**Background**

An integrator sets up talking hosts in museum foyers and research labs. For its next sites it needs an expressive robotic head on a neck. The head stands on the site's own cabinet, watches people pass, turns to them and talks. It runs unattended, and visitors will touch it.

**Goals**

- Thirteen separately driven motions: neck forward/back and sideways; head turn, nod and sideways tilt; both eyes up/down together, each eye sideways; lids; two brows; two lips.
- Neck: 25° forward, 40° back, 25° to each side.
- Head: turn 80° each way at 250°/s, nod 45° up and 30° down, tilt 35° each way.
- Eyes: 25° sideways and 15° up and down, at 500°/s.
- A colour view from each eye, moving with it.
- A 30 N push back on the face does no harm.
- A hand reaching in from behind at neck height meets a guard, through which the neck can still be seen.
- A stop button on the robot and one on the cabinet cut all motion. Only a deliberate reset restores it. The head may sink, but not drop.

**Constraints**

- Two units a year. Parts and outside work: aim for 14,000 euros a unit.
- It bolts to four M5 holes in the cabinet's top, 90 mm apart across and 196 mm front to back.
- Base with its controls within 150 mm wide and 250 mm deep. Head no wider than 180 mm. Height at most 650 mm above the cabinet in any pose.
- Mass at most 5 kg, so that one technician can change it.
- Supply 24 V DC from the cabinet; rated power 160 W.
- The site's computer has RS-232 for commands and IEEE 1394 for pictures. It speaks through a loudspeaker in the cabinet.
- Indoors, 10 to 35 °C, ten hours a day.
- It carries nothing but its own cameras.

## Design

**What the neck has to hold**

I take 1.93 kg above the neck joint, as if it all sat at the nod axis, 138 mm up.

- 45° back: 1.93 × 9.81 × 0.138 × sin 45° = 1.8 N m. A level 30 N push at the eyes, which then stand (169 + 79) × cos 45° = 175 mm above the joint, adds 5.3 N m. Total 7.1 N m.
- 30° forward, with the weight also 50 mm ahead of the column: 1.93 × 9.81 × 0.112 = 2.1 N m.

The head alone is about 0.6 kg, centred some 55 mm ahead of the nod axis: 0.32 N m.

**Where the motors go**

| Choice | Taken | Rejected, and why |
|---|---|---|
| Neck | Two linear drives behind a universal joint | A gear motor on each axis: one rides on the other, each needs up to 7.1 N m alone (254:1 on a 28 mN m motor), and a visitor's push goes through its teeth |
| Nod and sideways tilt | Two motors on the column, rope differential | A motor on each axis: the 0.27 N m gear motor can't hold 0.32 N m directly, and the second one would ride in the head |
| Head turn | Motor inside the column | Motor beside it: takes the room of the two head motors |
| Eyes | One nodding cradle, two eye pans | Separate nods: one more motor in a 180 mm head |

**Two screws that push and pull**

Equal strokes bend the neck forward and back; opposite strokes bend it sideways. The lugs stand 30 mm behind the joint and 26 mm to each side.

Each 25 mm motor drives an 8 × 1 ball screw directly: 2π × 0.028 × 0.8 / 0.001 = 140 N. The height limit allows motor and screw in line, down to 282 mm below the base plate's top, which saves a belt stage.

- 45° back: lever 30 mm, 2 × 140 × 0.030 = 8.4 N m against 7.1.
- 30° forward: the lever shrinks to about 20 mm, which gives 5.6 N m against 2.1.
- Stroke: 24.9 mm of 25 going back and 13.5 of 14 going forward. Polyurethane buffers end it.

The nut pushes through four springs. Each is 22 N/mm, so they take 4 × 22 × 3.3 = 290 N before the nut meets its stops, above the drive's peak of about 245 N. They are fitted 3.5 mm short of their free length and move 3.3 mm, so none goes loose if that length is held within 0.2 mm, which the order must state. A linear potentiometer reads their deflection, and so the force. At the end of travel the wire sees about 1,140 MPa (150 N, 6 mm mean diameter, curvature factor 1.37). That calls for high-grade wire and a fatigue test.

The universal joint is a titanium block on a 6 mm and a 4 mm pin, the thin one through the thick one. Both drives at peak load the thin pin's two 4 × 4 mm bushes to about 490 / (2 × 4 × 4) = 15 MPa.

**Nodding without motors in the head**

Two 16 mm gear motors stand behind the column. Ropes from their capstans turn two 38 mm pulleys at 3.22:1. Pulleys turning together nod the head; turning against each other, they tilt it sideways. Both motors serve either motion: 2 × 0.27 × 3.22 = 1.7 N m.

Ropes are pretensioned, so the differential adds no play to that of the gearheads, and the spindle keeps a 9 mm bore for wires. Capstans and idlers are 11.5 mm across, 25 times the 0.45 mm rope, for long daily running. At the 2.5 N m peak a hub rope pulls 1.25 / 0.009 = 139 N; its end balls hold 390 N. As much again in pretension would make 278 N.

**Turning the head**

The turn motor's shaft is tied to a fixed post by a bellows coupling, and the motor turns with the column on two thin 25 × 32 mm bearings. With the neck fully back and the head turned aside, the head's weight takes about 0.6 × 9.81 × 0.06 × sin 45° = 0.25 N m of the rated 0.35. Starts are slower there.

**Eyes, lids and skin**

The eyes are 84 mm apart on a cradle hung between two temple arms. Four identical 13 mm gear motors drive eye pans, eye nod and lids by 1:1 belts. Pins round the motor pulleys are the stops. Brows and lips have a micro servo each.

**Making two a year**

The cost aim rules out tooling. A mould for the mask would be shared by two masks a year, so the mask is printed. One gear motor type serves four axes, and one driver board design is used three times.

| Pieces | Material | Process |
|---|---|---|
| Floor, side, rear and eye motor plates, covers | Aluminium 6061 | Laser cut, then drilled or tapped |
| Carriages, neck fork, cheeks, head frame, cradle | Aluminium 6061 | Milled |
| Housings, collar, column, pulleys, hub | Aluminium 6061 | Turned, then milled or drilled |
| Rods, capstans, trunnions | Stainless 303 | Turned or ground bar |
| Pitch pin, eye axles | Stainless 420 | Hardened and ground |
| Joint cross | Titanium grade 2 | Milled |
| Idlers, tensioners, rope posts | Brass | Turned or milled |
| Springs | Spring steel | Coiled |
| Mask, lids, mouth bracket | PA12 | Powder printed |
| Eyeballs, brows | Resin | Printed |
| Lips | Chloroprene rubber | Laser cut |
| Guard | Tinted acrylic | Laser cut, bonded |

Steel would add 0.54 kg in the floor plate alone (105 cm³), over four fifths of the mass in hand. Most inside corners of milled pieces are 3 mm or more, so a 6 mm cutter runs them. The bush seats in pedestal and fork are each reamed in line, because the pins pass through both ears.

Ball screws, motors, bearings, belts, small joints, potentiometers, cameras and rope fittings are bought.

**Wires through the middle**

The camera cable and 53 wires run through the fork; those from the head reach it by the spindle and the column. Six more join them in the hollow pedestal. A bight behind the joint gives slack for the neck. Leads are threaded with bare contacts and get their plug housings afterwards.

The stop loop drops a relay that cuts motor and servo power and leaves the logic on. A 12 ohm resistor then brakes the motors while the neck sinks onto its buffers.

**Building and servicing**

Build both actuators on the bench, then screw them, the boards and the side plates to the floor plate. Add the base plate with its pedestal, then the neck, and lock the pitch pin. Fit yoke and differential, tension the ropes, and thread the harness. Head frame, eyes, boards, mask, guard, covers and rear panel follow. To take the mask off, unbutton the lips from their levers, undo two screws at the sides and two at the chin, and unplug the brow servos.

**Check against the brief**

| Target | Verdict |
|---|---|
| Thirteen motions | Met: 2 neck, 3 head, 3 eye, 1 lid, 2 brow, 2 lip |
| Neck 25/40/25° | Met one way at a time (30/45/30°). Missed both ways at once: 20° forward leaves 4.4 mm of stroke, about 11° sideways. Does the buyer need both at once? That takes a longer stroke, links that bend past their 45° (40° back with 25° sideways makes 46°), and stops at the joint, since the buffers would then end a lean one way too late |
| Turn 80° | Met upright (90°). Missed with the neck over 15° back, where the controller holds 70°, as a lowered face can touch the guard beyond that. Whether the guard's low sides free the 80°, and leave a finger its 25 mm under the face at 70° too, has to be worked out |
| Nod 45/30°, tilt 35° | Met: 50/36° and 40°. At 30° down and 35° sideways the jaw keeps about 9 mm from the column. At the stops it keeps an estimated 1 mm, which a printed mask's error can use up, so the lower nod stop must move toward 30°. How hard the jaw pinches a finger there has to be worked out |
| Eyes 25/15° | Met: 30/18° |
| Turn 250°/s, eyes 500°/s | Designed for 300 and 600; to be tested |
| View from each eye | Met: a colour camera head turns with each eyeball |
| 30 N push | Missed. Looking straight ahead the neck holds (7.1 of 8.4 N m). With the head turned 90° and the neck leaning 30° sideways it needs 30 × 0.186 + 1.3 = 6.9 of 6.4 N m. With the face raised 45° the nod needs 30 × 0.072 − 0.23 = 1.9 of 1.7 N m. At one eye, 42 mm out, the turn coupling's 0.5 N m is reached at 12 N. A slip clutch set between 0.35 and 0.5 N m must protect it; whether one fits in the coupling's 12 mm between the wires is to be checked. The turn's sensor, now on the motor's shaft, would miss a slip and must read the column against the collar instead. The controller lets neck and nod yield until their stops take the push; to be tested |
| Guard | Missed. From behind, the guard covers the neck only up to 14 mm above the joint; the lugs and the column move above that. A see-through mesh sleeve from guard and base plate to collar must cover them, the joint, which is open in front, and the rod ends, which move 8 mm inside the guard's sides. How it is held, its slack at full lean and its firmness against a finger beside the rods have to be worked out. Lower down, an open frame would let a hand in to the actuators. Covers close its front and its side windows, and the rear panel reaches down to the floor plate; all have 6 mm slots for air. Between the panel's top and the guard's back a gap of about 15 mm stays open, enough for a child's hand; a strip must close it. The covers' openings for the camera cable are 10 mm across, and the right side cover's stays empty. A child's finger could reach the carriages there, so rubber plugs must fill them, slit where the cable passes. Motor cooling is to be tested. Above the collar, the capstans, ropes and pulleys and, behind the mask, the belts lie open to visitors' fingers. Covers on yoke and head must close them; their room at full nod and tilt has to be worked out |
| Stop and reset | Stop and reset buttons are on the robot, with a socket for the cabinet's stop button. That button comes boxed with each unit, on a lead that fits the socket. The circuit and the sinking speed are to be tested |
| Base 150 × 250 mm | Met: about 127 × 225 |
| Head width 180 mm | Met: 154 |
| Height 650 mm | Met: 559 upright; under 580 in any pose (326 + 138 + 115) |
| 5 kg | Met by estimate: 4.35 kg (1.93 + 2 × 0.45 + 1.52) |
| 24 V, 160 W | Motors and servos peak at 6.6 A, 158 W. Logic comes on top; to be tested. Only 2 W are left for it, so the controller caps the motors' total current, which slows starts |
| M5 pattern, RS-232, IEEE 1394 | Met: holes 90 × 196 mm apart, a DE-9 and a 6-pin socket |
| Ten hours a day, 10 to 35 °C | To be tested |
| Two a year | Met: no piece needs a mould or a die |
| 14,000 euros | Not costed; parts and outside work must be priced before release. Printed skins, shared motors and boards, and bought ball screws serve it |

One more tight spot: at full lean the head motors' plugs would pass an estimated 1 mm over guard sides as high as the back. A finger on that edge would be crushed. It needs 25 mm, so the sides end 30 mm lower, 16 mm below the joint, which leaves 6 mm for an error in the estimate.

The model that follows doesn't have the sleeve, the covers' rubber plugs, the strip above the rear panel, the covers on yoke and head, the moved nod stop, the turn clutch and the moved turn sensor yet. All seven must be in before it is released.

design.py (build123d, millimetres) builds the pieces and their assembly, and ends with product, the parts list, where each made piece names the folder of its shop programs. Part 1 of 5:

FILE: design.py
"""A 13-axis expressive robot head on a series elastic neck."""

import functools
import math

from build123d import *


X, Y, Z = Vector(1, 0, 0), Vector(0, 1, 0), Vector(0, 0, 1)
SIDES = (1, -1)  # the robot's left, then its right
PAN, GAZE, FROWN, LID_EDGE = -63, 22, 25, 14

# Ranges from straight ahead, in degrees; those with a hard stop end on it
PITCH_RANGE, LEAN, PAN_HALF, TILT_RANGE, ROLL_HALF = (-45, 30), 30, 90, (-50, 36), 40
EYE_PAN_HALF, EYE_TILT_HALF, LID_RANGE = 30, 18, (-20, 55)

# Fits and threads
PRESS, SEAT, RUN = 0.03, 0.01, 0.04  # a pin's hole is reamed under by PRESS, a bearing's by SEAT; a pilot or journal is turned under by RUN
BOND = 0.03  # the play of a pin that is set in retaining compound
PITCH = {1.6: 0.35, 2: 0.4, 2.5: 0.45, 3: 0.5, 4: 0.7, 5: 0.8, 12: 1}
CLEAR = {1.6: 1.8, 2: 2.4, 2.5: 2.9, 3: 3.4, 4: 4.5, 5: 5.5}
HEAD = {1.6: 3, 2: 3.8, 2.5: 4.5, 3: 5.5, 4: 7}
DOWEL_D, DOWEL_L = 2, 8  # pressed in one piece, and a slip fit in the other
STUB_D, STUB_FLAT = 3, 1  # every small shaft is a 3 mm D, its flat 1 from the axis

# Box frame and guard; heights are from the centre of the universal joint
PLATE_TOP, PLATE_T, PLATE_HALF, PLATE_FRONT, PLATE_BACK = -38, 8, 58, -17, 32
SCALLOP_Y, SCALLOP_R, HORN_X = 7, 24, 49
FLOOR_TOP, FLOOR_T, FRAME_BACK = PLATE_TOP - 282, 6.35, 160  # the actuators reach 282 below the plate
SIDE_X, SIDE_T, SIDE_STEP, RAIL = 54, 6.35, -135, 13
PANEL_T, PANEL_LOW, PANEL_HIGH, PANEL_HOLE = 3.04, FLOOR_TOP + 0.5, -156, 16.2
COVER_T, VENT_W = 1.5, 6  # the slots let air in and keep fingers out
GUARD_T, GUARD_FRONT, GUARD_BACK, GUARD_TOP, GUARD_SIDE_TOP, GUARD_LOW = 3, 26, 146, 14, -16, -150  # the head motors' plugs pass over the sides, with room for a finger
GUARD_X = SIDE_X - SIDE_T / 2
LOOM_R, LOOM_CROSSING, LOOM_RISER_Y, LOOM_TIES_Z = 4.2, -59, 56, (-90, -190, -285)  # the harness below the base plate
SIDE_CLIP, CLIP_LOOP = (64, -153), (9, 4.2)  # the camera cable's second clip, on the left side plate; a clip's loop from its screw
STRAP_W, STRAP_T, STRAP_HEAD = 2.5, 1, (3.6, 5, 4.7)  # a 2.5 x 100 cable tie
STACK_Y, STACK_SIZE, STACK_HOLES, STANDOFF, BOARD_T = 104, (90, 84), (80, 74), 20, 1.6

# Universal joint
PEDESTAL_D, PEDESTAL_TOP, PEDESTAL_FLAT, PEDESTAL_SLOT, PEDESTAL_STEP, PILOT_D = 33, -10, 15.5, -13.5, -16, 15
PEDESTAL_WAY, PEDESTAL_WAY_Z, PEDESTAL_BUSH_L, MOUTH_SEAT = 11.5, -33.5, 9.5, (13.5, 9)  # the harness's bore, the height of its knee, and the spot face of its mouth
FORK_IN, FORK_OUT, FORK_R, PILOT_END = 6.5, 10.5, 6.2, PLATE_TOP - PLATE_T + 0.5
PITCH_BUSH, ROLL_BUSH, JOINT_BUSH_L = (4, 5.5, 9, 0.8), (6, 8, 12, 1), 4  # bore, outside, flange and its thickness; they bear 1.5 and 2.5 kN, and the drives' peak is 490 N
CROSS_H, CROSS_PLAY, PIN_PLAY, PIN_NOTCH, PIN_SCREW_L = 10, 0.1, 0.02, (3, 0.3), 8  # the pins are f7; width and depth of the set screw's notch
NOTCH_FLOOR = (PITCH_BUSH[0] - PIN_PLAY) / 2 - PIN_NOTCH[1]
FORK_WAIST, WAIST_ANGLE = 5, 38  # radius of the waist by which a fork ear passes the pedestal's, and where it leaves the boss
FLANGE_D, FLANGE_LOW, FLANGE_TOP = 47, 13, 18
LUG_X, LUG_Y, LUG_LOW, LUG_TOP = 26, 30, 22, 27

# Series elastic actuator, about its own axis
ROD_D, GUIDE_Y, OUTPUT_X, BUSH_D, CORNER_R = 4, 11, 10.5, 5.5, 4.5
BRIDGE_Z, GUIDE_Z, UPPER_Z, CARRIER_Z, LOWER_Z, BLOCK_Z = (-1, 3), (-35, -30), (-84, -78), (-112, -104), (-138, -132), (-181, -173)
SPRING_D, SPRING_WIRE, SPRING_COILS, SPRING_FREE, SPRING_TRAVEL = 7.4, 1.4, 8, 23.5, 3.3  # four of 22 N/mm: 290 N at the end of their travel
SPRING_FITTED = UPPER_Z[0] - CARRIER_Z[1]
SCREW_D, SCREW_LEAD, NUT_D, NUT_THREAD, THRUST_OD, THRUST_W = 8, 1, 14, 12, 13, 4
BUFFER_D, BUFFER_T, BUFFER_GIVE, STOP_SLEEVE = 7.5, 4.5, 0.5, 25  # a buffer gives this much at the drive's greatest force
STROKE = (GUIDE_Z[1] + BUFFER_T - BUFFER_GIVE - BRIDGE_Z[0], GUIDE_Z[0] - BUFFER_T + BUFFER_GIVE - STOP_SLEEVE - UPPER_Z[1])
WING_REACH, WING_Y = 24, (2.2, 12)  # the carriages' wings, which meet those of the other actuator and so stop the neck's roll
WING_POST_TOP = UPPER_Z[0] - BUFFER_T - 25.2  # at full lean the two actuators have closed this gap
CROSS_PIN_D, CARRIAGE_HALF = 1.5, 4
HOUSING_D, HOUSING_BORE, HOUSING_LOW, HOUSING_PCD = 35, 20, -290, 29.6
NECK_MOTOR_D, NECK_MOTOR_L, NECK_MOTOR_Z, WEB_T = 25, 64, -219, 4
COUPLING_D, COUPLING_L, COUPLING_Z = 12, 17, NECK_MOTOR_Z + WEB_T + 3.5  # 1.5 above the heads of the motor's screws
CAP_T, FOOT_D, FOOT_BALL, LINK_D, LINK_PIN = 4, 13, 8, 9, 3.5
FOOT_Z, LINK_Z = (FLOOR_TOP + HOUSING_LOW - CAP_T) / 2, (BRIDGE_Z[1] + LUG_LOW) / 2
GAUGE_AT = (-9.5, 9.5)  # the linear potentiometer, beside the springs

# Pan joint
COLLAR_D, COLLAR_TOP, RIM_T, COLLAR_FLAT, COLLAR_FLAT_TOP, WINDOW_W, WINDOW_TOP, WINDOW_ANGLE = 44, 44, 3, 17.5, 35.5, 16, 26, 80
SPACER_SCREW_ANGLE, SPACER_SCREW_Z = 70, 37.7
PAN_BORE, PAN_OD, PAN_W, PAN_LOW, PAN_HIGH = 25, 32, 4, 27, 39  # 6705 bearings
COLUMN_D, COLUMN_BORE, COLUMN_TOP, SCOOP_Y, SCOOP_LOW, SCOOP_HIGH = 40, 26, 110, 15.2, 55, 107
COLUMN_END = PAN_LOW - 2.2
SEAT_Z, SEAT_ANGLE, POST_D, PAN_COUPLING_TOP, COLUMN_WAY = (57.5, 62.5), 122, 8, 51.2, 21
PAN_PIN_R, PAN_PIN_D, PAN_PIN_SEAT, PAN_NOTCH = 18.5, 3, 7.9, (6.6, 2)  # the stop pin, and width and depth of its notch in the column
WIRE_WAY, WIRE_WAY_D, SEAT_NOTCH = (8.6, 7.4), 8, (9, 7.4)
INLET_D, INLET_Z, MOTOR_TIE_Z = 6, 95, 72  # the head motors' leads enter the column between the motors

# Cable differential
NECK_LENGTH, TILT_Y = 138, -8
YOKE_TOP, YOKE_HALF, CHEEK_T, CHEEK_R, CHEEK_DISC, TIE_Z, TIE_Y = 116, 23, 4, 10, 0.8, (140, 145), (22, 35)
CHEEK_FACE, CHEEK_LOW, FOOT_SINK, TIE_SINK = YOKE_HALF + CHEEK_T + CHEEK_DISC, COLUMN_TOP - 1.2, 2.5, 2.1
CAPSTAN_X, CAPSTAN_Y, DRUM_D, DRUM_FLANGE_D, ROPE_D = 10.5, 29, 11.5, 13, 0.45  # 7 x 19 rope; capstans and idlers are 25 of its diameters
CAPSTAN_DRUMS, CAPSTAN_SCREW_Z, CAPSTAN_SEATS_Z, ROPE_SEAT_D = ((117.5, 121.5), (125.5, 129.5)), 123.5, (120.4, 126.6), 1.7
IDLER_AT, LOWER_IDLER_Y, IDLER_L, IDLER_PLAY = (18.4, 134), 14, 4, 0.2
STEPS, HUB_ROPE_D, RIM_D, RIM_END, RECESS = (9, 12, 15), 0.8, 38, 21, 3.5  # a hub rope crosses from pulley to hub at a step's distance from both axes
DRUMS, PULLEY_LAP, HUB_LAP = [step - HUB_ROPE_D / 2 for step in STEPS[:2]], 0.3, 1.2  # both drums reach past the rope's middle there, so that it never rides an edge
BALL_D, BALL_SEAT_D, KEY_SLOT, KEY_SHIFT, KEY_LUG_HALF = 2.4, 2.5, 0.9, 0.7, 3.25  # the balls swaged on the hub ropes, and their keyholes
BALL_RISE = BALL_D / 2 / math.sin(math.radians(59)) - 0.3 * BALL_SEAT_D  # of a ball's middle above the rim of a drill's point
TRACKS, TRACK_W, TRACK_END, RIM_SEAT = (16.5, 19.7), 1.1, 46, 160  # the grooves of the upper and the lower rope, and the angles at which they leave them
DRUM_R, RIM_R = (DRUM_D + ROPE_D) / 2, (RIM_D + ROPE_D) / 2  # to the middle of the rope
IDLER_GROOVE = NECK_LENGTH - RIM_R - YOKE_TOP  # above an idler's seat
BLOCK_HALF, BLOCK_FRONT, BLOCK_WALL, BLOCK_D, BLOCK_BACK, PASSAGE_HALF, TRUNNION_D, TRUNNION_SEAT = 8.5, 7.4, 3.9, 46, 17, 4.7, 6, 11
SPINDLE_D, SPINDLE_SHOULDER, SPINDLE_BORE, ROLL_OD, ROLL_W, ROLL_SEATS = 12, 13.8, 9, 21, 5, (15.5, 25)  # 6801 bearings
HUB_D, HUB_FLANGE_D, HUB_FLANGE, HUB_FLAT, HUB_RELIEF = 28, 42, (26, 31), 14.2, 30
TONGUE_Y, HORN_REACH, HORN_TOP = 8, 20.5, 21  # the tilt stop
FINGER_D, FINGER_R, FINGER_SEAT, ROLL_PIN_D, ROLL_STOP = 4, 16.4, 7.3, 3, 22.75  # the roll stop
TENSIONER_R, TENSIONER_SIZE, TENSIONER_D = 14.4, (11, 5.2, 4.4), 5
SHANK_END, SHANK_BALL = 11.5, (1, 13.7)  # the large hub rope's keyhole in a tensioner's shank: x and z of its ball
ROPE_POST_ANGLE, ROPE_POST_END, ROPE_POST_EYE = 35, 8.8, 10.7  # the small hub rope's post, behind the top of a pulley
ADJUSTER_FLATS, ADJUSTER_HEAD, ADJUSTER_L, ADJUSTER_NUT, ADJUSTER_OUT = 3.5, 2.5, 6.5, 1.5, 4.6

# Head, from the point where the pan axis meets the height of the tilt axis
FRAME_REAR, FRAME_T, FRAME_HALF, MAST_HALF, FRAME_LOW, FRAME_TOP = TILT_Y - HUB_FLANGE[1], 7, 24, 16, -17, 81
FRAME_FRONT, FRAME_CORNER = FRAME_REAR - FRAME_T, -12.4  # the lower corners are cut up to clear the column
SHELF_Z, SHELF_HALF, SHELF_BACK, CAMERA_Y, CAMERA_SIZE, CAMERA_HOLES = (62.5, 67.5), 28, 38, 13, (56, 50), (48, 42)
PAD, HEAD_BOARD_Z, HEAD_BOARD_Y, HEAD_BOARD_SIZE, HEAD_BOARD_HOLES = 2, 72, -24, (68, 22), 48
EYE_X, EYE_Y, EYE_Z, EYE_R, PUPIL_D = 42, -79, 31, 18.5, 17
EYE_MOUTH_D = 3.8  # the lead-in of an eyeball's hole for its axle, which also takes the spare glue
LID_IN, LID_OUT, LID_SPAN, SOCKET_R = 19.1, 20.3, 112, 21.3
CRADLE_Z, CRADLE_ARM, EYE_MOTOR_AT = (-24.3, -19.3), (63.3, 66.3), (14, 15.5)
MOTOR_PLATE_T, MOTOR_PLATE_BOLTS, CRADLE_STEP_Y = 1.9, ((9, 7), (0.5, 10.5)), 7  # x is to the back and y along the belt
CRADLE_PIN_COLLAR = (69.6, 70.7)
TEMPLE, ARM_T, ARM_SLOPE, ARM_REACH, ARM_ROOT = (67.4, 70.9), 10, 45, 41, 3.5
EAR_X, SLEEVE_D, BELT_X, BELT_Z = (-13, -9), 5, 2.6, -32.8
LID_MOTOR_AT, BRACKET_X, BRACKET_HALF = (-30.6, 52.6), (10.4, 13.4), 8.1
EYE_PIN_D, EYE_PIN_R, STOP_DROOP = 2, 7.5, (10, 3)  # stop pins round the eye motors; those of lids and eye tilt lie this far below straight back, where a driver reaches the set screws
FORK_W, FORK_PRONGS, FORK_SCREW = 5.4, (-4, 5.5), -3.4  # a lid's clamp
PULLEY_TEETH, BELT_PITCH, BELT_W, BELT_TAKE_UP = 16, 2, 3, 0.6  # GT2
PULLEY_R = PULLEY_TEETH * BELT_PITCH / math.tau - 0.25
MOUTH_AT, LIP_SERVO_X, LIP_T, LIP_W, LIP_CORNER, LIP_EYE = (-84, -21), 16, 2, 3.4, 21.5, 1.5
BLADE_X, BLADE_TIP, BLADE_HEAD, SERVO_HUB_D, HUB_SCREW = (0.2, 1.5), 1.2, 2.8, 9.6, 1  # a lip lever's blade; a hub's set screw lies HUB_SCREW below the spline's end
LIPS = {"upper": (-107, -15, -17.5), "lower": (-105, -19.5, -27.5)}  # back face, height of the corners and of the middle
BROW_AT, BROW_SPAN, BROW_W, BROW_T, BROW_ARC, BROW_CURVE, BROW_GAP = (40, 67.5), 35, 6.5, 3, 36, 62, 1.2
MASK_WALL, MASK_TAB_T, CHIN_POST, CHIN_POST_Y = 2, 3, (26, -34), -78
NOSE_Z, NOSE_RISE, NOSE_SPREAD, PIP_AT, PIP_D = 8, 1.5, 11, (52, 80), 3  # the soft nose, and the pip above the left brow
# Ribs of the mask from chin to crown: half width, y and z at the rim, y and z in the middle, fullness
MASK_RIBS = [
    (36, -69, -51, -67, -53, 2.6), (48, -79, -41, -89, -44, 2.6), (60, -85, -24, -103, -27, 2.7), (66, -83, -5, -107, -5, 2.6),
    (67, -78, 12, -99, 14, 2.6), (66, -73, 31, -92, 33, 2.8), (66, -67, 51, -90, 54, 2.9), (64, -60, 69, -81, 74, 2.8),
    (57, -50, 84, -59, 89, 2.7), (42, -37, 93, -29, 95, 2.7),
]

# Sockets on the boards
AXIS_SOCKETS, STACK_SOCKET, POT_SOCKETS = [(x, -33) for x in (22, 0, -22)], (0, 28.5), [(s * 39, y) for s in SIDES for y in (-10, 0, 10)]
PLUG_END = 40  # where a wire leaves a socket that lies on a board's edge
CARRIER_SOCKETS = {"supply": (37, 20), "stop": (37, -20), "remote": (37, -28), "reset": (-37, -20), "serial": (-32, 14), "head": (0, -33), "drivers": [(x, STACK_SOCKET[1]) for x in (22, -22, 0)]}
HEAD_SOCKETS = {"bus": (17.4, 6.8), "servos": [(s * 29.5, y) for y in (-7, 7) for s in SIDES], "pots": [(x, -7) for x in (16, -16, 8, -8, 0)]}

# Each lead's place in the neck: x and z in the spindle; x and y behind the pan motor; its side of the fork, and how far outward and round it lies in the way there
NECK_LEADS = {
    "camera": ((-2.3, 0), (-2.3, 9.9), (-1, -1.6, 0)), "bus": ((2.7, 0), (2.8, 10.2), (1, -2, 0)),
    "left eye": ((0.9, 2.1), (0.4, 11.2), (1, -0.4, 2.5)), "right eye": ((-0.9, 2.9), (-4.6, 10.2), (-1, 2.2, 1)),
    "lids": ((0.9, -2.1), (4.2, 10.4), (1, 1.6, 1.8)), "eye tilt": ((-0.9, -2.9), (0.5, 9.2), (-1, 0.5, 2.4)),
    "tilt sensor": (None, (-5.2, 8.6), (-1, 2.2, -1)), "pan motor": (None, (5.2, 8.6), (1, 2.5, 0)), "pan sensor": (None, (9.5, 0), (1, -0.4, -2.5)),
    "left head motor": (None, (7.2, 8.6), (1, 1.6, -1.8)), "right head motor": (None, (-7.2, 8.6), (-1, 0.5, -2.4)),
}
# In the pedestal they lie round the camera's cable in this order, from the top over the left
LOOM, LOOM_RING = ("bus", "pan sensor", "left head motor", "pitch sensor", "pan motor", "lids", "left eye", "eye tilt", "right eye", "tilt sensor", "right head motor", "roll sensor"), 3.7
THIN_LEAD, BUS_LEAD, CAMERA_LEAD = 2, 2.8, 3.6  # wires of AWG 28 and of AWG 22; a thin, highly flexible IEEE 1394 cable

# Bought units
POT_D, POT_Z, POT_EAR, POT_SEAT = 10.4, (2.6, 5.2), 7.6, 4
SERVO_L, SERVO_W, SERVO_AXIS, SERVO_EARS, SERVO_EAR_T, SERVO_SPLINE, SERVO_TOP = 22.8, 12.2, 6.1, (8.6, -19.2), 2.5, 4.8, 13.8
BROW_SERVO_Z, BROW_SERVO_LEAN = -4 - SERVO_TOP, 60  # leaning outward, its lower ear clears the lid
RESET_BARREL, RESET_THREAD_L, RESET_DEPTH, RESET_NUT = 16, 15, 26, 18  # a 16 mm panel push button
RESET_HEAD, RESET_HEAD_H, RESET_BUTTON, RESET_RAISE, RESET_TRAVEL = 18, 2, 12, 0.3, 2.5
RESET_TABS, RESET_TAB_L, RESET_PANEL = [(x, 0) for x in (-4, 0, 4)], 7, 2  # its nut is drawn behind a panel of this thickness


# ---------------------------------------------------------------- features

FEATURES = []  # the holes and turned profiles of the piece in hand, for its machining programs


def site(at, out, across=None):
    """A place on a face; its z points out of the material."""
    return Plane(origin=Vector(at), z_dir=Vector(out), x_dir=across).location


def sunk(sites, depth):
    return [s * Pos(0, 0, -depth) for s in sites]


def polar(radius, angle, z=0):
    """A point at an angle from the front, positive toward the robot's left."""
    return Vector(radius * math.sin(math.radians(angle)), -radius * math.cos(math.radians(angle)), z)


def spun(points):
    """A solid about z through (diameter, z) points."""
    ring = Wire.make_polygon([(d / 2, 0, z) for d, z in points])
    return Solid.revolve(Face(ring), 360, Axis.Z)


def turned(outside, inside=()):
    """The turned body: (diameter, z) points from the low end up, outside and in the bore."""
    FEATURES.append({"kind": "turned", "outside": list(outside), "inside": list(inside)})
    bore = list(inside) or [(0, outside[0][1]), (0, outside[-1][1])]
    add(spun(list(outside) + bore[::-1]))


def _hole(kind, sites, wall, **sizes):
    cutter = spun([(0, 0), *[(d, -z) for d, z in wall]])
    for s in sites:
        FEATURES.append({"kind": kind, "at": tuple(s.position), "out": tuple(Plane(s).z_dir), **sizes})
    add([s * cutter for s in sites], mode=Mode.SUBTRACT)


def drilled(sites, d, depth, blind=False):
    _hole("drill", sites, [(d, 0), (d, depth), (0, depth + 0.3 * d * blind)], d=d, depth=depth, blind=blind)


def reamed(sites, d, depth, blind=False, lead=0.3):
    """An H7 hole with a lead-in; a blind one ends in its drill's point."""
    end = [(d - 0.2, depth), (d - 0.2, depth + 0.8), (0, depth + 0.8 + 0.3 * (d - 0.2))] if blind else [(0, depth)]
    mouth = [(d + 2 * lead, 0), (d, lead)] if lead else [(d, 0)]
    _hole("ream", sites, [*mouth, (d, depth), *end], d=d, depth=depth, blind=blind, lead=lead)


def tapped(sites, m, depth, blind=True):
    core, deep = m - PITCH[m], depth + 2 * PITCH[m]
    end = [(core, depth), (core, deep), (0, deep + 0.3 * core)] if blind else [(0, depth)]
    _hole("tap", sites, [(m, 0), (m, depth), *end], d=m, depth=depth, blind=blind)


def counterbored(sites, d, depth):
    _hole("counterbore", sites, [(d, 0), (d, depth), (0, depth)], d=d, depth=depth)


def countersunk(sites, m):
    d = 2.24 * m + 0.1
    _hole("countersink", sites, [(d, 0), (0, d / 2)], d=d, depth=d / 2)


def outline(*points, mode=Mode.ADD):
    """Adds a polygon to the sketch; a third number rounds that corner."""
    corners = []
    for before, here, after in zip(points[-1:] + points[:-1], points, points[1:] + points[:1]):
        p, r = Vector(*here[:2]), here[2] if len(here) > 2 else 0
        a, b = (Vector(*before[:2]) - p).normalized(), (Vector(*after[:2]) - p).normalized()
        half = math.acos(max(-1, min(1, a.dot(b)))) / 2
        run = r / math.tan(half)
        corners.append((p + a * run, p + (a + b).normalized() * (r / math.sin(half) - r), p + b * run) if r else (p,))
    edges = []
    for this, then in zip(corners, corners[1:] + corners[:1]):
        if len(this) == 3:
            edges.append(Edge.make_three_point_arc(*this))
        if (then[0] - this[-1]).length > 1e-6:
            edges.append(Edge.make_line(this[-1], then[0]))
    add(Face(Wire(edges)), mode=mode)


def mirrored(*half):
    """The points of an outline that is symmetric about x = 0."""
    return (*half, *[(-p[0], *p[1:]) for p in half[::-1] if p[0]])


def hull(centres, r):
    """Adds the shape that a band round equal circles takes."""
    add(Face(Wire.make_polygon([(*c, 0) for c in centres]).offset_2d(r)))


def d_hole(play=0.0):
    """The section of a 3 mm D shaft; the flat faces +x."""
    r, flat = STUB_D / 2 + play, STUB_FLAT + play
    y = math.sqrt(r * r - flat * flat)
    return Face(Wire([Edge.make_three_point_arc((flat, y), (-r, 0), (flat, -y)), Edge.make_line((flat, -y), (flat, y))]))


def flat_on(low, high, x=STUB_FLAT):
    """Mills a flat that faces +x on a shaft along z."""
    with Locations((x, 0, low)):
        Box(5, 10, high - low, align=(Align.MIN, Align.CENTER, Align.MIN), mode=Mode.SUBTRACT)


def span(pair):
    return pair[1] - pair[0]


def stop_angle(swing, d, other, radius):
    """Where a pin stands, from the middle, that another pin meets square after a swing; one of the two points outward."""
    return swing + math.degrees(math.asin((d + other) / 2 / radius))


def stop_pins(axis, swing, radius):
    """The two pins between which a motor pulley's long set screw swings about the site's x."""
    return [axis * Rot(0, 0, s * stop_angle(swing, EYE_PIN_D, 2, radius)) * Pos(radius, 0, 0) for s in SIDES]


# ---------------------------------------------------------------- frames and screw sites

NECK = Pos(0, 0, FLOOR_T - FLOOR_TOP)
ACTUATORS = [NECK * Pos(s * LUG_X, LUG_Y, 0) for s in SIDES]
SLIDERS = [frame * Rot(0, 0, 90 - 90 * s) for frame, s in zip(ACTUATORS, SIDES)]  # the carriages' wings face each other
COLUMN = NECK * Rot(0, 0, PAN)
HEAD_FRAME = COLUMN * Pos(0, 0, NECK_LENGTH)
TILT = HEAD_FRAME * Pos(0, TILT_Y, 0)
EYE_LINE = HEAD_FRAME * Pos(0, EYE_Y, EYE_Z)
EYES = [EYE_LINE * Pos(s * EYE_X, 0, 0) * Rot(0, 0, GAZE) for s in SIDES]
OUTWARD = [site((0, 0, 0), X * s, Z) for s in SIDES]  # z along the tilt axis, to each side
FORWARD = site((0, 0, 0), -Y, X)  # z along the roll axis, y up
ARM_FRAME = Rot(-ARM_SLOPE, 0, 0)  # y down the eye arm
DOWN_ARM = Vector(0, math.cos(math.radians(ARM_SLOPE)), -math.sin(math.radians(ARM_SLOPE)))
LID_FLAT = Vector(0, math.sin(math.radians(LID_EDGE + LID_SPAN / 2)), math.cos(math.radians(LID_EDGE + LID_SPAN / 2)))

PLATE_YS, FLOOR_YS, PANEL_ZS, GUARD_YS, GUARD_Z = (-10.5, 8.5, 27.5), (-10, 64, 153), (-300, -216, -166), (84, 134), SIDE_STEP - 7
COVER_ZS, SIDE_COVER_BOLTS = (-300, -205, -110), [(-1, -53), (20, -312.5), (110, -312.5), (64, -235), (153, -190)]
FRONT_COVER_SITES = [site((s * SIDE_X, PLATE_FRONT - COVER_T, z), -Y) for s in SIDES for z in COVER_ZS]
PLATE_SITES = [site((s * SIDE_X, y, PLATE_TOP), Z) for s in SIDES for y in PLATE_YS]
FLOOR_SITES = [site((s * SIDE_X, y, FLOOR_TOP - FLOOR_T), -Z) for s in SIDES for y in FLOOR_YS]
FOOT_SITES = [site((s * LUG_X, LUG_Y, FLOOR_TOP - FLOOR_T), -Z) for s in SIDES]
PANEL_SITES = [site((s * SIDE_X, FRAME_BACK + PANEL_T, z), Y) for s in SIDES for z in PANEL_ZS]
CAMERA_PORT, SERIAL_PORT, SUPPLY_PORT, RESET_SITE, STOP_SITE, REMOTE_PORT = [site((x, FRAME_BACK + PANEL_T, z), Y, X) for z in (-208, -175) for x in (-32, 0, 32)]
CAMERA_PORT_BOLTS, SERIAL_PORT_BOLTS = [Pos(s * 9.5, -s * 12) for s in SIDES], [Pos(s * 12.5, 0) for s in SIDES]  # D-size flange; DE-9 of IEC 60807
GUARD_SITES = [site((s * (SIDE_X + SIDE_T / 2), y, GUARD_Z), X * s) for s in SIDES for y in GUARD_YS]
STACK_SITES = [site((s * STACK_HOLES[0] / 2, STACK_Y + t * STACK_HOLES[1] / 2, FLOOR_TOP), Z) for s in SIDES for t in SIDES]
CLIP_SITES = [site((39, PLATE_FRONT, PLATE_TOP - PLATE_T / 2), -Y, -Z), site((SIDE_X + SIDE_T / 2, *SIDE_CLIP), X, -Z)]
PEDESTAL_SITES = [site(polar(11.5, a, PLATE_TOP - PLATE_T), -Z) for a in (0, 120, 240)]
PEDESTAL_MOUTH, PEDESTAL_FOOT = site((0, PEDESTAL_WAY, PEDESTAL_WAY_Z + PEDESTAL_WAY), Y + Z, X), site((0, 0, PILOT_END), -Z, Y)
LOOM_AT = (SIDE_T / 2 - SIDE_X + LOOM_R, PLATE_FRONT + RAIL / 2)

PITCH_SITE, ROLL_SITE = site(X * FORK_OUT, X, -Z), site(Y * FORK_OUT, Y, Z)
COLLAR_SITES = [site(polar(19.2, a, FLANGE_LOW), -Z) for a in (22, -22, 160, -160)]
LUG_SITES = [site((s * LUG_X, LUG_Y, LUG_TOP), Z) for s in SIDES]
PAN_STOP_SITE = site((0, PAN_PIN_R, COLLAR_TOP), Z)
SPACER_SCREW_SITE = site(polar(COLLAR_D / 2, SPACER_SCREW_ANGLE, SPACER_SCREW_Z), polar(1, SPACER_SCREW_ANGLE))
INLET_SITE = site((0, COLUMN_D / 2, INLET_Z), Y)
FINGER_SITE = site((0, FINGER_R, BLOCK_FRONT), Z)
ROLL_STOP_SITES = [Rot(0, 0, s * stop_angle(ROLL_HALF, FINGER_D, ROLL_PIN_D, FINGER_R)) * site((0, HUB_D / 2, ROLL_STOP), Y) for s in SIDES]
SEAT_SITES = [site(polar(COLUMN_D / 2, s * SEAT_ANGLE, sum(SEAT_Z) / 2), polar(1, s * SEAT_ANGLE)) for s in SIDES]
PAN_POT_SITE = site((0, 0, SEAT_Z[0]), -Z, -Y)
YOKE_SITES = [site(polar(16.5, a, YOKE_TOP), Z) for a in (85, -85, 152, -152)]
YOKE_DOWELS = [site(polar(16.5, a, COLUMN_TOP), Z) for a in (108, -180)]
CHEEK_FOOT, CHEEK_DOWELS = [[(y, (COLUMN_TOP + YOKE_TOP) / 2) for y in ys] for ys in ((11, 16.6), (6.8, 20.8))]
CHEEK_TIE, TIE_DOWELS = [[(sum(TIE_Y) / 2 + dy, sum(TIE_Z) / 2) for dy in dys] for dys in ((0,), (-4.2, 4.2))]
LOWER_IDLER_SITES = [site((s * (TRACKS[1] - DRUM_R), LOWER_IDLER_Y, YOKE_TOP), Z, X * s) for s in SIDES]
UPPER_IDLER_SITES = [site((s * (TRACKS[0] + IDLER_GROOVE), *IDLER_AT), X * -s, Z) for s in SIDES]
CAPSTAN_SITES = [site((s * CAPSTAN_X, CAPSTAN_Y, COLUMN_TOP), Z, Y) for s in SIDES]
CHEEK_SITES = [site((s * CHEEK_FACE, TILT_Y, NECK_LENGTH), X * s, -Z) for s in SIDES]
# Where the hub ropes leave a pulley's drums, the small one for its post and the large one for the lower tensioner
POST_ROPE_END, HUB_ROPE_END = math.degrees(math.acos(STEPS[0] / TENSIONER_R)) - ROPE_POST_ANGLE, 180 - math.degrees(math.acos(STEPS[1] / TENSIONER_R))
ROPE_POST_SITES = [Rot(0, 0, -s * ROPE_POST_ANGLE) * Pos(TENSIONER_R, 0) * Rot(0, 0, s * (ROPE_POST_ANGLE + POST_ROPE_END - 90)) for s in SIDES]  # x along the rope
HUB_BALL_SITES = [site((0, -t * step, step + KEY_SHIFT), Y * -t, -Z) for t, step in zip(SIDES, STEPS)]  # the small rope's below, the large one's on top
TENSIONER_SITES = [[Pos(TENSIONER_R, 0) * Rot(0, 0, -90 * s), Pos(-TENSIONER_R, 0) * Rot(0, 0, s * (HUB_ROPE_END + 90))] for s in SIDES]  # x along the rope
HUB_BOLTS = [(s * x, z) for x, z in ((12.5, 11.5), (14.5, -5)) for s in SIDES]
ARM_BOLT, *ARM_DOWELS = [(FRAME_REAR - FRAME_T / 2, -5.5 + dz) for dz in (0, 4.3, -4.3)]
MASK_BOLT = (FRAME_REAR - FRAME_T / 2, 72)
SHELF_SITES = [site((s * 10, FRAME_FRONT, sum(SHELF_Z) / 2), -Y) for s in SIDES]
BRACKET_BOLTS = [(18, -4), (18, 4)]
CAMERA_BOLTS = [(s * CAMERA_HOLES[0] / 2, CAMERA_Y + t * CAMERA_HOLES[1] / 2) for s in SIDES for t in SIDES]
HEAD_BOARD_BOLTS = [(s * HEAD_BOARD_HOLES / 2, HEAD_BOARD_Y) for s in SIDES]
LID_MOTOR_SITES = [site((s * BRACKET_X[1], *LID_MOTOR_AT), X * -s, -Z) for s in SIDES]
EYE_BELT_WAYS = [Vector(s * (EYE_X - EYE_MOTOR_AT[0]), -EYE_MOTOR_AT[1]) for s in SIDES]
EYE_MOTOR_SITES = [site((s * EYE_MOTOR_AT[0], EYE_MOTOR_AT[1], CRADLE_Z[1]), -Z, Z.cross(way)) for s, way in zip(SIDES, EYE_BELT_WAYS)]  # y along the belt
MOTOR_PLATE_SITES = [site((s * EYE_MOTOR_AT[0], EYE_MOTOR_AT[1], CRADLE_Z[1] - MOTOR_PLATE_T / 2), Z * -s, Z.cross(way) * s) for s, way in zip(SIDES, EYE_BELT_WAYS)]  # the right one is turned over
MOTOR_PLATE_SCREWS = [site((plate * Pos(*bolt)).position + Z * MOTOR_PLATE_T / 2, Z) for plate in MOTOR_PLATE_SITES for bolt in MOTOR_PLATE_BOLTS]
CRADLE_PIN_SCREW = site((-sum(CRADLE_ARM) / 2, 0, 4), Z)
EYE_STOP_SITES = [pin for s, way in zip(SIDES, EYE_BELT_WAYS) for pin in stop_pins(site((s * EYE_MOTOR_AT[0], EYE_MOTOR_AT[1], CRADLE_Z[0]), -Z, way), EYE_PAN_HALF, EYE_PIN_R)]
BRACKET_STOP_SITES = [stop_pins(Rot(-s * droop, 0, 0) * site(X * BRACKET_X[1], X, Y * s), half, EYE_PIN_R) for s, droop, half in zip(SIDES, STOP_DROOP, (span(LID_RANGE) / 2, EYE_TILT_HALF))]
EAR_SITES = [site((sum(EAR_X) / 2, y, CRADLE_Z[0]), -Z) for y in (-2.8, 2.8)]
TEMPLE_SITES = [site(X * s * TEMPLE[1], X * s, DOWN_ARM) for s in SIDES]
EYE_POT_SITES = [site((s * EYE_X, 0, CRADLE_Z[0]), -Z, Vector(s * 0.8, 0.6, 0)) for s in SIDES]
LIP_SERVO_SITES = [site((s * LIP_SERVO_X, *MOUTH_AT), X * -s, -Y) for s in SIDES]
CHIN_SITES = [site((s * CHIN_POST[0], CHIN_POST_Y, CHIN_POST[1]), Y) for s in SIDES]
GUIDE_RODS, OUTPUT_RODS = [(0, s * GUIDE_Y) for s in SIDES], [(s * OUTPUT_X, 0) for s in SIDES]
DIAMOND = [OUTPUT_RODS[0], GUIDE_RODS[0], OUTPUT_RODS[1], GUIDE_RODS[1]]
COUPLING_SCREWS = [site((5, 0, 3), X), site((5.5, 0, COUPLING_L - 3), X)]
WING_POST = (-WING_REACH, -sum(WING_Y) / 2)
CROSS_PIN_SITES = [site((x, -CARRIAGE_HALF, sum(UPPER_Z) / 2), -Y) for x, _ in OUTPUT_RODS]
HOUSING_BOLTS = [tuple(polar(HOUSING_PCD / 2, a))[:2] for a in (135, -45)]


def above(points, z):
    return [site((*p, z), Z) for p in points]


def below(points, z):
    return [site((*p, z), -Z) for p in points]


def beside(points, x):
    """Sites at (y, z) points on a face that looks outward at x."""
    return [site((x, *p), X * math.copysign(1, x)) for p in points]


def face_bolts(motor, pcd, through):
    """The two screws of a motor's face, from the far side of its plate."""
    return [motor * Pos(s * pcd / 2, 0, through) for s in SIDES]


def pot_bolt(sites, up=0):
    return [s * Pos(POT_EAR, 0, up) for s in sites]


def servo_bolts(servo, z=0):
    """Ear screws, from the case's side."""
    return [servo * site((x, 0, z), -Z) for x in SERVO_EARS]


# ---------------------------------------------------------------- box frame


def make_floor_plate():
    with BuildPart() as plate:
        with BuildSketch(Plane.XY.offset(FLOOR_TOP - FLOOR_T)):
            outline(*mirrored((PLATE_HALF + 2, PLATE_FRONT - 18, 6), (PLATE_HALF + 2, FRAME_BACK + 18, 6)))
            outline(*mirrored((32, 56, 8), (32, FRAME_BACK - 8, 8)), mode=Mode.SUBTRACT)
            outline(*mirrored((44, PLATE_FRONT, 8), (44, 16, 8)), mode=Mode.SUBTRACT)
        extrude(amount=FLOOR_T)
        drilled(FLOOR_SITES, CLEAR[3], FLOOR_T)
        countersunk(FLOOR_SITES, 3)
        drilled(FOOT_SITES, CLEAR[4], FLOOR_T)
        countersunk(FOOT_SITES, 4)
        tapped(STACK_SITES, 3, FLOOR_T, blind=False)
        drilled(above([(s * 45, y) for s in SIDES for y in (PLATE_FRONT - 9, FRAME_BACK + 10)], FLOOR_TOP), CLEAR[5], FLOOR_T)  # to the cabinet
    return plate.part


def make_side_plate():
    top, front, low = PLATE_TOP - PLATE_T, PLATE_FRONT + RAIL, FLOOR_TOP + RAIL + 2
    with BuildPart() as plate:
        with BuildSketch(Plane.YZ):
            outline((PLATE_FRONT, FLOOR_TOP), (FRAME_BACK, FLOOR_TOP), (FRAME_BACK, SIDE_STEP, 3), (72, SIDE_STEP, 30), (PLATE_BACK, -100, 30), (PLATE_BACK, top), (PLATE_FRONT, top))
            outline((front, low, 6), (58, low, 6), (58, -141, 6), (PLATE_BACK - RAIL, -106, 20), (PLATE_BACK - RAIL, top - 15, 6), (front, top - 15, 6), mode=Mode.SUBTRACT)
            outline((70, low, 6), (FRAME_BACK - RAIL, low, 6), (FRAME_BACK - RAIL, GUARD_LOW, 6), (70, GUARD_LOW, 6), mode=Mode.SUBTRACT)
        extrude(amount=SIDE_T / 2, both=True)
        tapped(above([(0, y) for y in PLATE_YS], top), 3, 8.5)
        tapped(below([(0, y) for y in FLOOR_YS], FLOOR_TOP), 3, 7)
        tapped([site((0, FRAME_BACK, z), Y) for z in PANEL_ZS], 3, 6.5)
        tapped([site((0, PLATE_FRONT, z), -Y) for z in COVER_ZS], 3, 6.5)
        tapped(beside(SIDE_COVER_BOLTS, SIDE_T / 2), 3, SIDE_T, blind=False)
        drilled(beside([(y, GUARD_Z) for y in GUARD_YS], SIDE_T / 2), CLEAR[3], SIDE_T)
        tapped(beside([SIDE_CLIP], SIDE_T / 2), 3, SIDE_T, blind=False)
    return plate.part


def make_rear_panel():
    with BuildPart() as panel:
        with BuildSketch(Plane.XZ.offset(-FRAME_BACK - PANEL_T)):
            outline(*mirrored((PLATE_HALF + 2, PANEL_LOW, 3), (PLATE_HALF + 2, PANEL_HIGH, 3)))
            for port, d in ((SUPPLY_PORT, PANEL_HOLE), *[(s, PANEL_HOLE) for s in (RESET_SITE, STOP_SITE, REMOTE_PORT)], (CAMERA_PORT, 24), *[(s, CLEAR[3] + 0.2) for s in PANEL_SITES]):
                with Locations((port.position.X, port.position.Z)):
                    Circle(d / 2, mode=Mode.SUBTRACT)
            with Locations((SERIAL_PORT.position.X, SERIAL_PORT.position.Z)):
                RectangleRounded(19.8, 11.4, 2.5, mode=Mode.SUBTRACT)
            with Locations(*[(x, -273) for x in range(-40, 41, 10)]):
                SlotOverall(70, VENT_W, rotation=90, mode=Mode.SUBTRACT)
        extrude(amount=PANEL_T)
        tapped([CAMERA_PORT * b for b in CAMERA_PORT_BOLTS] + [SERIAL_PORT * b for b in SERIAL_PORT_BOLTS], 3, PANEL_T, blind=False)
    return panel.part


def make_front_cover():
    """The camera cable leaves through a hole, with a slit by which the cover is slipped over it."""
    with BuildPart() as cover:
        with BuildSketch(Plane.XZ.offset(-PLATE_FRONT)):
            outline(*mirrored((SIDE_X + 3, FLOOR_TOP + 0.5, 2), (SIDE_X + 3, PLATE_TOP - PLATE_T - 0.5, 2)))
            outline((32, -57), (46, -57), (46, -40), (32, -40), mode=Mode.SUBTRACT)  # room for the cable's first clip
            outline((-38, -73.5), (-33, -73.5), (-33, -40), (-38, -40), mode=Mode.SUBTRACT)
            with Locations((-35.5, -73.5)):
                SlotOverall(18, 10, mode=Mode.SUBTRACT)
            for z in LOOM_TIES_Z:
                outline((-60, z - 3), (-47, z - 3), (-47, z + 3), (-60, z + 3), mode=Mode.SUBTRACT)
            with Locations(*[(x, z) for x in range(-40, 41, 10) for z in (-150, -250)]):
                SlotOverall(80, VENT_W, rotation=90, mode=Mode.SUBTRACT)
        extrude(amount=COVER_T)
        drilled(FRONT_COVER_SITES, CLEAR[3], COVER_T)
    return cover.part


def make_side_cover():
    """Closes a side plate's windows. One shape serves both sides, so it clears the right one's ties and the left one's clip and camera cable."""
    columns = (*range(4, 55, 10), *range(78, 139, 10))
    with BuildPart() as cover:
        with BuildSketch(Plane.YZ):
            outline((-9, -318, 2), (157, -318, 2), (157, -146, 2), (69, -146), (69, -168), (59, -168), (59, -136.5), (24, -105), (24, -48, 2), (-9, -48, 2))
            outline((84.5, -163.5), (89.5, -163.5), (89.5, -140), (84.5, -140), mode=Mode.SUBTRACT)
            with Locations((87, -163.5)):
                SlotOverall(16, 10, mode=Mode.SUBTRACT)
            for z in LOOM_TIES_Z:
                outline((-12, z - 3), (-2.5, z - 3), (-2.5, z + 3), (-12, z + 3), mode=Mode.SUBTRACT)
            for ys, z, length in ((columns, -265, 70), (columns, -197.5, 45), (columns[:2], -115, 90)):
                with Locations(*[(y, z) for y in ys]):
                    SlotOverall(length, VENT_W, rotation=90, mode=Mode.SUBTRACT)
        extrude(amount=COVER_T / 2, both=True)
        drilled(beside(SIDE_COVER_BOLTS, COVER_T / 2), CLEAR[3], COVER_T)
    return cover.part


def make_guard_side():
    with BuildPart() as sheet:
        with BuildSketch(Plane.YZ):
            outline((PLATE_BACK + 3, GUARD_LOW, 2), (GUARD_BACK, GUARD_LOW), (GUARD_BACK, GUARD_SIDE_TOP), (GUARD_FRONT, GUARD_SIDE_TOP, 2), (GUARD_FRONT, PLATE_TOP + 1, 2), (PLATE_BACK + 3, PLATE_TOP + 1, 2))
            with Locations(*[(y, GUARD_Z) for y in GUARD_YS]):
                Circle(2, mode=Mode.SUBTRACT)
        extrude(amount=GUARD_T / 2, both=True)
    return sheet.part


def make_guard_back():
    with BuildPart() as sheet:
        with BuildSketch(Plane.XZ.offset(-GUARD_BACK)):
            outline(*mirrored((GUARD_X - GUARD_T, GUARD_LOW), (GUARD_X - GUARD_T, GUARD_TOP, 3)))
        extrude(amount=GUARD_T)
    return sheet.part


def make_base_plate():
    with BuildPart() as plate:
        with BuildSketch(Plane.XY.offset(PLATE_TOP - PLATE_T)):
            seat = PEDESTAL_D / 2
            outline(*mirrored((PLATE_HALF, PLATE_FRONT, 1), (PLATE_HALF, PLATE_BACK, 1), (HORN_X, PLATE_BACK, 0.8), (HORN_X - 5, SCALLOP_Y, SCALLOP_R), (seat - 1, SCALLOP_Y, 6), (seat - 7.5, seat, 14)))
        extrude(amount=PLATE_T)
        drilled(PLATE_SITES, CLEAR[3], PLATE_T)
        counterbored(PLATE_SITES, 6, 3.2)
        reamed(above([(0, 0)], PLATE_TOP), PILOT_D, PLATE_T)
        drilled(PEDESTAL_SITES, CLEAR[4], PLATE_T)
        tapped(CLIP_SITES[:1], 3, 6)
    return plate.part


def make_board(size, holes, d):
    with BuildPart() as board:
        with BuildSketch():
            RectangleRounded(*size, 2)
            with Locations(*holes):
                Circle(d / 2, mode=Mode.SUBTRACT)
        extrude(amount=BOARD_T)
    return board.part


STACK_BOLTS = [(s * STACK_HOLES[0] / 2, t * STACK_HOLES[1] / 2) for s in SIDES for t in SIDES]


def make_driver_board():
    return make_board(STACK_SIZE, STACK_BOLTS, 3.2)


def make_carrier_board():
    return make_board(STACK_SIZE, STACK_BOLTS, 3.2)


def make_head_board():
    return make_board(HEAD_BOARD_SIZE, [(x, 0) for x, _ in HEAD_BOARD_BOLTS], 2.2)


# ---------------------------------------------------------------- series elastic actuator


def make_tail_cap():
    low = HOUSING_LOW - CAP_T
    with BuildPart() as cap:
        turned([(HOUSING_D - 1, low), (HOUSING_D, low + 0.5), (HOUSING_D, HOUSING_LOW), (NECK_MOTOR_D + 0.1 - RUN, HOUSING_LOW), (NECK_MOTOR_D + 0.1 - RUN, HOUSING_LOW + 1), (NECK_MOTOR_D - 0.9, HOUSING_LOW + 1.5)])
        drilled(above([(0, 0)], HOUSING_LOW + 1.5), CLEAR[4], CAP_T + 1.5)
        drilled(below(HOUSING_BOLTS, low), CLEAR[2.5], CAP_T)
        drilled(above([(0, 9.2)], HOUSING_LOW + 1.5), 4.5, CAP_T + 1.5)  # the motor's lead
    return cap.part


def make_motor_housing():
    """The finned sleeve that carries and cools a neck motor."""
    top, web, bore, root = BLOCK_Z[0], NECK_MOTOR_Z + WEB_T, NECK_MOTOR_D + 0.1, 28
    fins = [p for z in range(HOUSING_LOW + 11, NECK_MOTOR_Z - 3, 6) for p in ((HOUSING_D, z), (root, z), (root, z + 4), (HOUSING_D, z + 4))]
    with BuildPart() as housing:
        turned(
            [(HOUSING_D - 1, HOUSING_LOW), (HOUSING_D, HOUSING_LOW + 0.5), *fins, (HOUSING_D, top - 0.5), (HOUSING_D - 1, top)],
            [(bore + 1, HOUSING_LOW), (bore, HOUSING_LOW + 0.5), (bore, NECK_MOTOR_Z), (10.2, NECK_MOTOR_Z), (10.2, web), (HOUSING_BORE, web), (HOUSING_BORE, top - 0.5), (HOUSING_BORE + 1, top)])
        tapped(above(HOUSING_BOLTS, top), 2.5, 6)
        tapped(below(HOUSING_BOLTS, HOUSING_LOW), 2.5, 5)
        drilled(above([(s * 7.4, 0) for s in SIDES], web), CLEAR[2], WEB_T)
        drilled([site((0, -HOUSING_D / 2, z), -Y) for z in (COUPLING_Z + s.position.Z for s in COUPLING_SCREWS)], 8, HOUSING_D)  # to the coupling's set screws
    return housing.part


def make_bearing_block():
    """Holds the ball screw's two angular contact bearings back to back."""
    (low, top), seat = BLOCK_Z, THRUST_OD - SEAT
    end = low - 2
    with BuildPart() as block:
        turned([(HOUSING_BORE - 1, end), (HOUSING_BORE - RUN, end + 0.5), (HOUSING_BORE - RUN, low), (HOUSING_D, low), (HOUSING_D, top - 0.5), (HOUSING_D - 1, top)],
               [(seat + 0.6, end), (seat, end + 0.3), (seat, end + THRUST_W), (THRUST_OD - 2, end + THRUST_W), (THRUST_OD - 2, top - THRUST_W), (seat, top - THRUST_W), (seat, top - 0.3), (seat + 0.6, top)])
        drilled(above(GUIDE_RODS, top), CLEAR[2.5], top - end)
        counterbored(above(GUIDE_RODS, top), ROD_D + 0.1, 2)
        counterbored(below(GUIDE_RODS, end), 5, 5)
        drilled(above(HOUSING_BOLTS, top), CLEAR[2.5], top - low)
    return block.part


def make_rod(length, cross_holes=()):
    with BuildPart() as rod:
        turned([(ROD_D - 0.4, 0), (ROD_D, 0.2), (ROD_D, length - 0.2), (ROD_D - 0.4, length)])
        tapped(above([(0, 0)], length) + below([(0, 0)], 0), 2.5, 6)
        for z in cross_holes:
            drilled([site((0, -ROD_D / 2, z), -Y)], CROSS_PIN_D, ROD_D)
    return rod.part


def make_guide_rod():
    return make_rod(GUIDE_Z[0] + 2 - (BLOCK_Z[1] - 2))


def make_output_rod():
    return make_rod(BRIDGE_Z[0] - LOWER_Z[1], [sum(UPPER_Z) / 2 - LOWER_Z[1]])


def make_guide_plate():
    low, top = GUIDE_Z
    with BuildPart() as plate:
        with BuildSketch(Plane.XY.offset(low)):
            hull(DIAMOND, CORNER_R - 0.5)
        extrude(amount=span(GUIDE_Z))
        reamed(above([(0, 0)], top), 9 - SEAT, span(GUIDE_Z))
        reamed(above(OUTPUT_RODS, top), BUSH_D - SEAT, span(GUIDE_Z))
        drilled(above(GUIDE_RODS, top), CLEAR[2.5], span(GUIDE_Z))
        countersunk(above(GUIDE_RODS, top), 2.5)
        counterbored(below(GUIDE_RODS, low), ROD_D + 0.1, 2)
    return plate.part

def make_upper_carriage():
    """Pinned to the output rods; the pins set its height, and so the springs' preload."""
    (low, top), (front, back) = UPPER_Z, WING_Y
    x, y, half, tip = OUTPUT_X + CORNER_R, GUIDE_Y + CORNER_R, CARRIAGE_HALF, -WING_REACH - 5.5
    with BuildPart() as plate:
        with BuildSketch(Plane.XY.offset(low)):
            outline((-x, -half, 2), (-CORNER_R, -half, 5), (-CORNER_R, -y, 3), (CORNER_R, -y, 3), (CORNER_R, -half, 5), (x, -half, 2), (x, half, 2), (CORNER_R, half, 5),
                    (CORNER_R, y, 3), (-2, y, 3), (-8, back, 5), (tip, back, 2), (tip, front, 2), (-x, front, 3.3))
        extrude(amount=span(UPPER_Z))
        drilled(above([(0, 0)], top), SCREW_D + 1, span(UPPER_Z))
        drilled(above(GUIDE_RODS, top), ROD_D + 0.4, span(UPPER_Z))
        reamed(above(OUTPUT_RODS, top), ROD_D + 0.03, span(UPPER_Z))
        for pin, far in zip(CROSS_PIN_SITES, (half, back)):
            drilled([pin], CROSS_PIN_D, half + far)
    return plate.part


GAUGE_HULL = [*DIAMOND[:2], GAUGE_AT, *DIAMOND[2:]]


def make_nut_carrier():
    low, top = CARRIER_Z
    stop = LOWER_Z[1] + SPRING_TRAVEL
    with BuildPart() as carrier:
        with BuildSketch(Plane.XY.offset(low)):
            hull(GAUGE_HULL, CORNER_R)
        extrude(amount=span(CARRIER_Z))
        with BuildSketch(Plane.XY.offset(stop)):
            Circle(NUT_D / 2)
        extrude(amount=low - stop)
        drilled(above([(0, 0)], top), SCREW_D + 1, top - stop)
        tapped(above([(0, 0)], top), NUT_THREAD, 8.5)
        reamed(above(GUIDE_RODS, top), BUSH_D - SEAT, span(CARRIER_Z))
        drilled(above(OUTPUT_RODS, top), ROD_D + 0.5, span(CARRIER_Z))
        drilled(above([GAUGE_AT], top), 2.1, span(CARRIER_Z))
    return carrier.part


def make_lower_carriage():
    low, top = LOWER_Z
    with BuildPart() as plate:
        with BuildSketch(Plane.XY.offset(low)) as plan:
            hull(GAUGE_HULL, CORNER_R)
            with Locations((WING_POST[0] / 2, WING_POST[1])):
                SlotCenterToCenter(WING_REACH, BUFFER_D + 1)
            fillet([v for v in plan.vertices() if v.X > -WING_REACH + 1 and abs(abs(v.Y - WING_POST[1]) - (BUFFER_D + 1) / 2) < 0.01], 3.3)
        extrude(amount=span(LOWER_Z))
        for d, end in ((BUFFER_D, WING_POST_TOP), (ROD_D + 0.3, WING_POST_TOP + 2)):  # the post of the roll stop, and its buffer's spigot
            with BuildSketch(Plane.XY.offset(top)):
                with Locations(WING_POST):
                    Circle(d / 2)
            extrude(amount=end - top)
        drilled(above([(0, 0)], top), SCREW_D + 1, span(LOWER_Z))
        reamed(above(GUIDE_RODS, top), BUSH_D - SEAT, span(LOWER_Z))
        drilled(above(OUTPUT_RODS, top), CLEAR[2.5], span(LOWER_Z))
        tapped(above([GAUGE_AT], top), 4, span(LOWER_Z), blind=False)
    return plate.part


def make_rod_bridge():
    low, top = BRIDGE_Z
    with BuildPart() as bridge:
        with BuildSketch(Plane.XY.offset(low)):
            hull([OUTPUT_RODS[0], (0, 2), OUTPUT_RODS[1], (0, -2)], 3.5)
        extrude(amount=span(BRIDGE_Z))
        drilled(above(OUTPUT_RODS, top), CLEAR[2.5], span(BRIDGE_Z))
        countersunk(above(OUTPUT_RODS, top), 2.5)
        drilled(below([(0, 0)], low), CLEAR[3], span(BRIDGE_Z))
        countersunk(below([(0, 0)], low), 3)
    return bridge.part


def make_series_spring():
    with BuildPart() as spring:
        with BuildSketch():
            Circle(SPRING_D / 2)
            Circle(SPRING_D / 2 - SPRING_WIRE, mode=Mode.SUBTRACT)
        extrude(amount=SPRING_FITTED)
    return spring.part


# ---------------------------------------------------------------- universal joint and pan


def make_pedestal():
    """Hollow: the harness enters at its back and leaves through its pilot."""
    pilot, (seat_d, sink) = PILOT_D - RUN, MOUTH_SEAT
    with BuildPart() as pedestal:
        turned([(pilot - 1, PILOT_END), (pilot, PILOT_END + 0.5), (pilot, PLATE_TOP), (PEDESTAL_D, PLATE_TOP), (PEDESTAL_D, PEDESTAL_TOP - 3), (PEDESTAL_D - 6, PEDESTAL_TOP), (PEDESTAL_D - 6, FORK_R)])
        with BuildSketch(Plane.YZ):
            outline(*mirrored((20, PEDESTAL_TOP), (20, 20)))
            outline(*mirrored((FORK_R, PEDESTAL_TOP), (FORK_R, FORK_R, FORK_R)), mode=Mode.SUBTRACT)
        extrude(amount=20, both=True, mode=Mode.SUBTRACT)
        with BuildSketch(Plane.XZ):
            outline(*mirrored((FORK_IN, PEDESTAL_SLOT), (FORK_IN, 20)))
            for s in SIDES:
                outline((s * FORK_OUT, PEDESTAL_TOP), (s * 20, PEDESTAL_TOP), (s * 20, 20), (s * FORK_OUT, 20))
        extrude(amount=20, both=True, mode=Mode.SUBTRACT)
        with BuildSketch(Plane.XY.offset(PEDESTAL_STEP)):  # room for the roll potentiometer when the neck leans back
            outline(*mirrored((FORK_IN, 2, 5), (FORK_IN, 20)))
        extrude(amount=PEDESTAL_SLOT - PEDESTAL_STEP, mode=Mode.SUBTRACT)
        with Locations((0, -PEDESTAL_FLAT - 5, PLATE_TOP)):
            Box(40, 10, 80, mode=Mode.SUBTRACT)
        counterbored(sunk([PEDESTAL_MOUTH], -sink), seat_d, sink)
        counterbored(sunk([PEDESTAL_MOUTH], -sink), PEDESTAL_WAY, sink + PEDESTAL_WAY * math.sqrt(2))
        drilled([PEDESTAL_FOOT], PEDESTAL_WAY, PEDESTAL_WAY_Z + 3 - PILOT_END, blind=True)
        reamed([PITCH_SITE], PITCH_BUSH[1], 2 * FORK_OUT)
        tapped(pot_bolt([PITCH_SITE]), 2, FORK_OUT - FORK_IN, blind=False)
        tapped(sunk(PEDESTAL_SITES, PLATE_T), 4, 9.5)
    return pedestal.part


def make_cross():
    """The block of a pin-and-block joint; its faces run on the bushes' flanges."""
    wide, deep = [2 * (FORK_IN - bush[3]) - CROSS_PLAY for bush in (PITCH_BUSH, ROLL_BUSH)]
    with BuildPart() as cross:
        with BuildSketch(Plane.XZ):
            RectangleRounded(wide, CROSS_H, 1.5)
        extrude(amount=deep / 2, both=True)
        reamed([site(Y * deep / 2, Y)], ROLL_BUSH[0], deep)
        reamed([site(X * wide / 2, X)], PITCH_BUSH[0], wide)
    return cross.part


def joint_pin(bore):
    """A pin through both ears, whose stub turns a potentiometer."""
    d, end = bore - PIN_PLAY, FORK_OUT + POT_Z[1]
    turned([(d - 0.6, -FORK_OUT), (d, 0.3 - FORK_OUT), (d, FORK_OUT - 0.3), (d - 0.6, FORK_OUT), (STUB_D - RUN, FORK_OUT), (STUB_D - RUN, end - 0.3), (STUB_D - 0.6, end)])
    flat_on(FORK_OUT + 1, end)


def make_roll_pin():
    """The pitch pin passes through it, and so clocks its flat; a set screw down its axis locks the two together."""
    with BuildPart() as pin:
        joint_pin(ROLL_BUSH[0])
        tapped(below([(0, 0)], -FORK_OUT), 3, FORK_OUT - 1, blind=False)
        reamed([site(Y * ROLL_BUSH[0] / 2, Y)], PITCH_BUSH[0] + 0.03, ROLL_BUSH[0], lead=0)
    return pin.part


def make_pitch_pin():
    """The set screw's notch lies in line with the stub's flat, and so clocks it."""
    with BuildPart() as pin:
        joint_pin(PITCH_BUSH[0])
        flat_on(-PIN_NOTCH[0] / 2, PIN_NOTCH[0] / 2, NOTCH_FLOOR)
    return pin.part
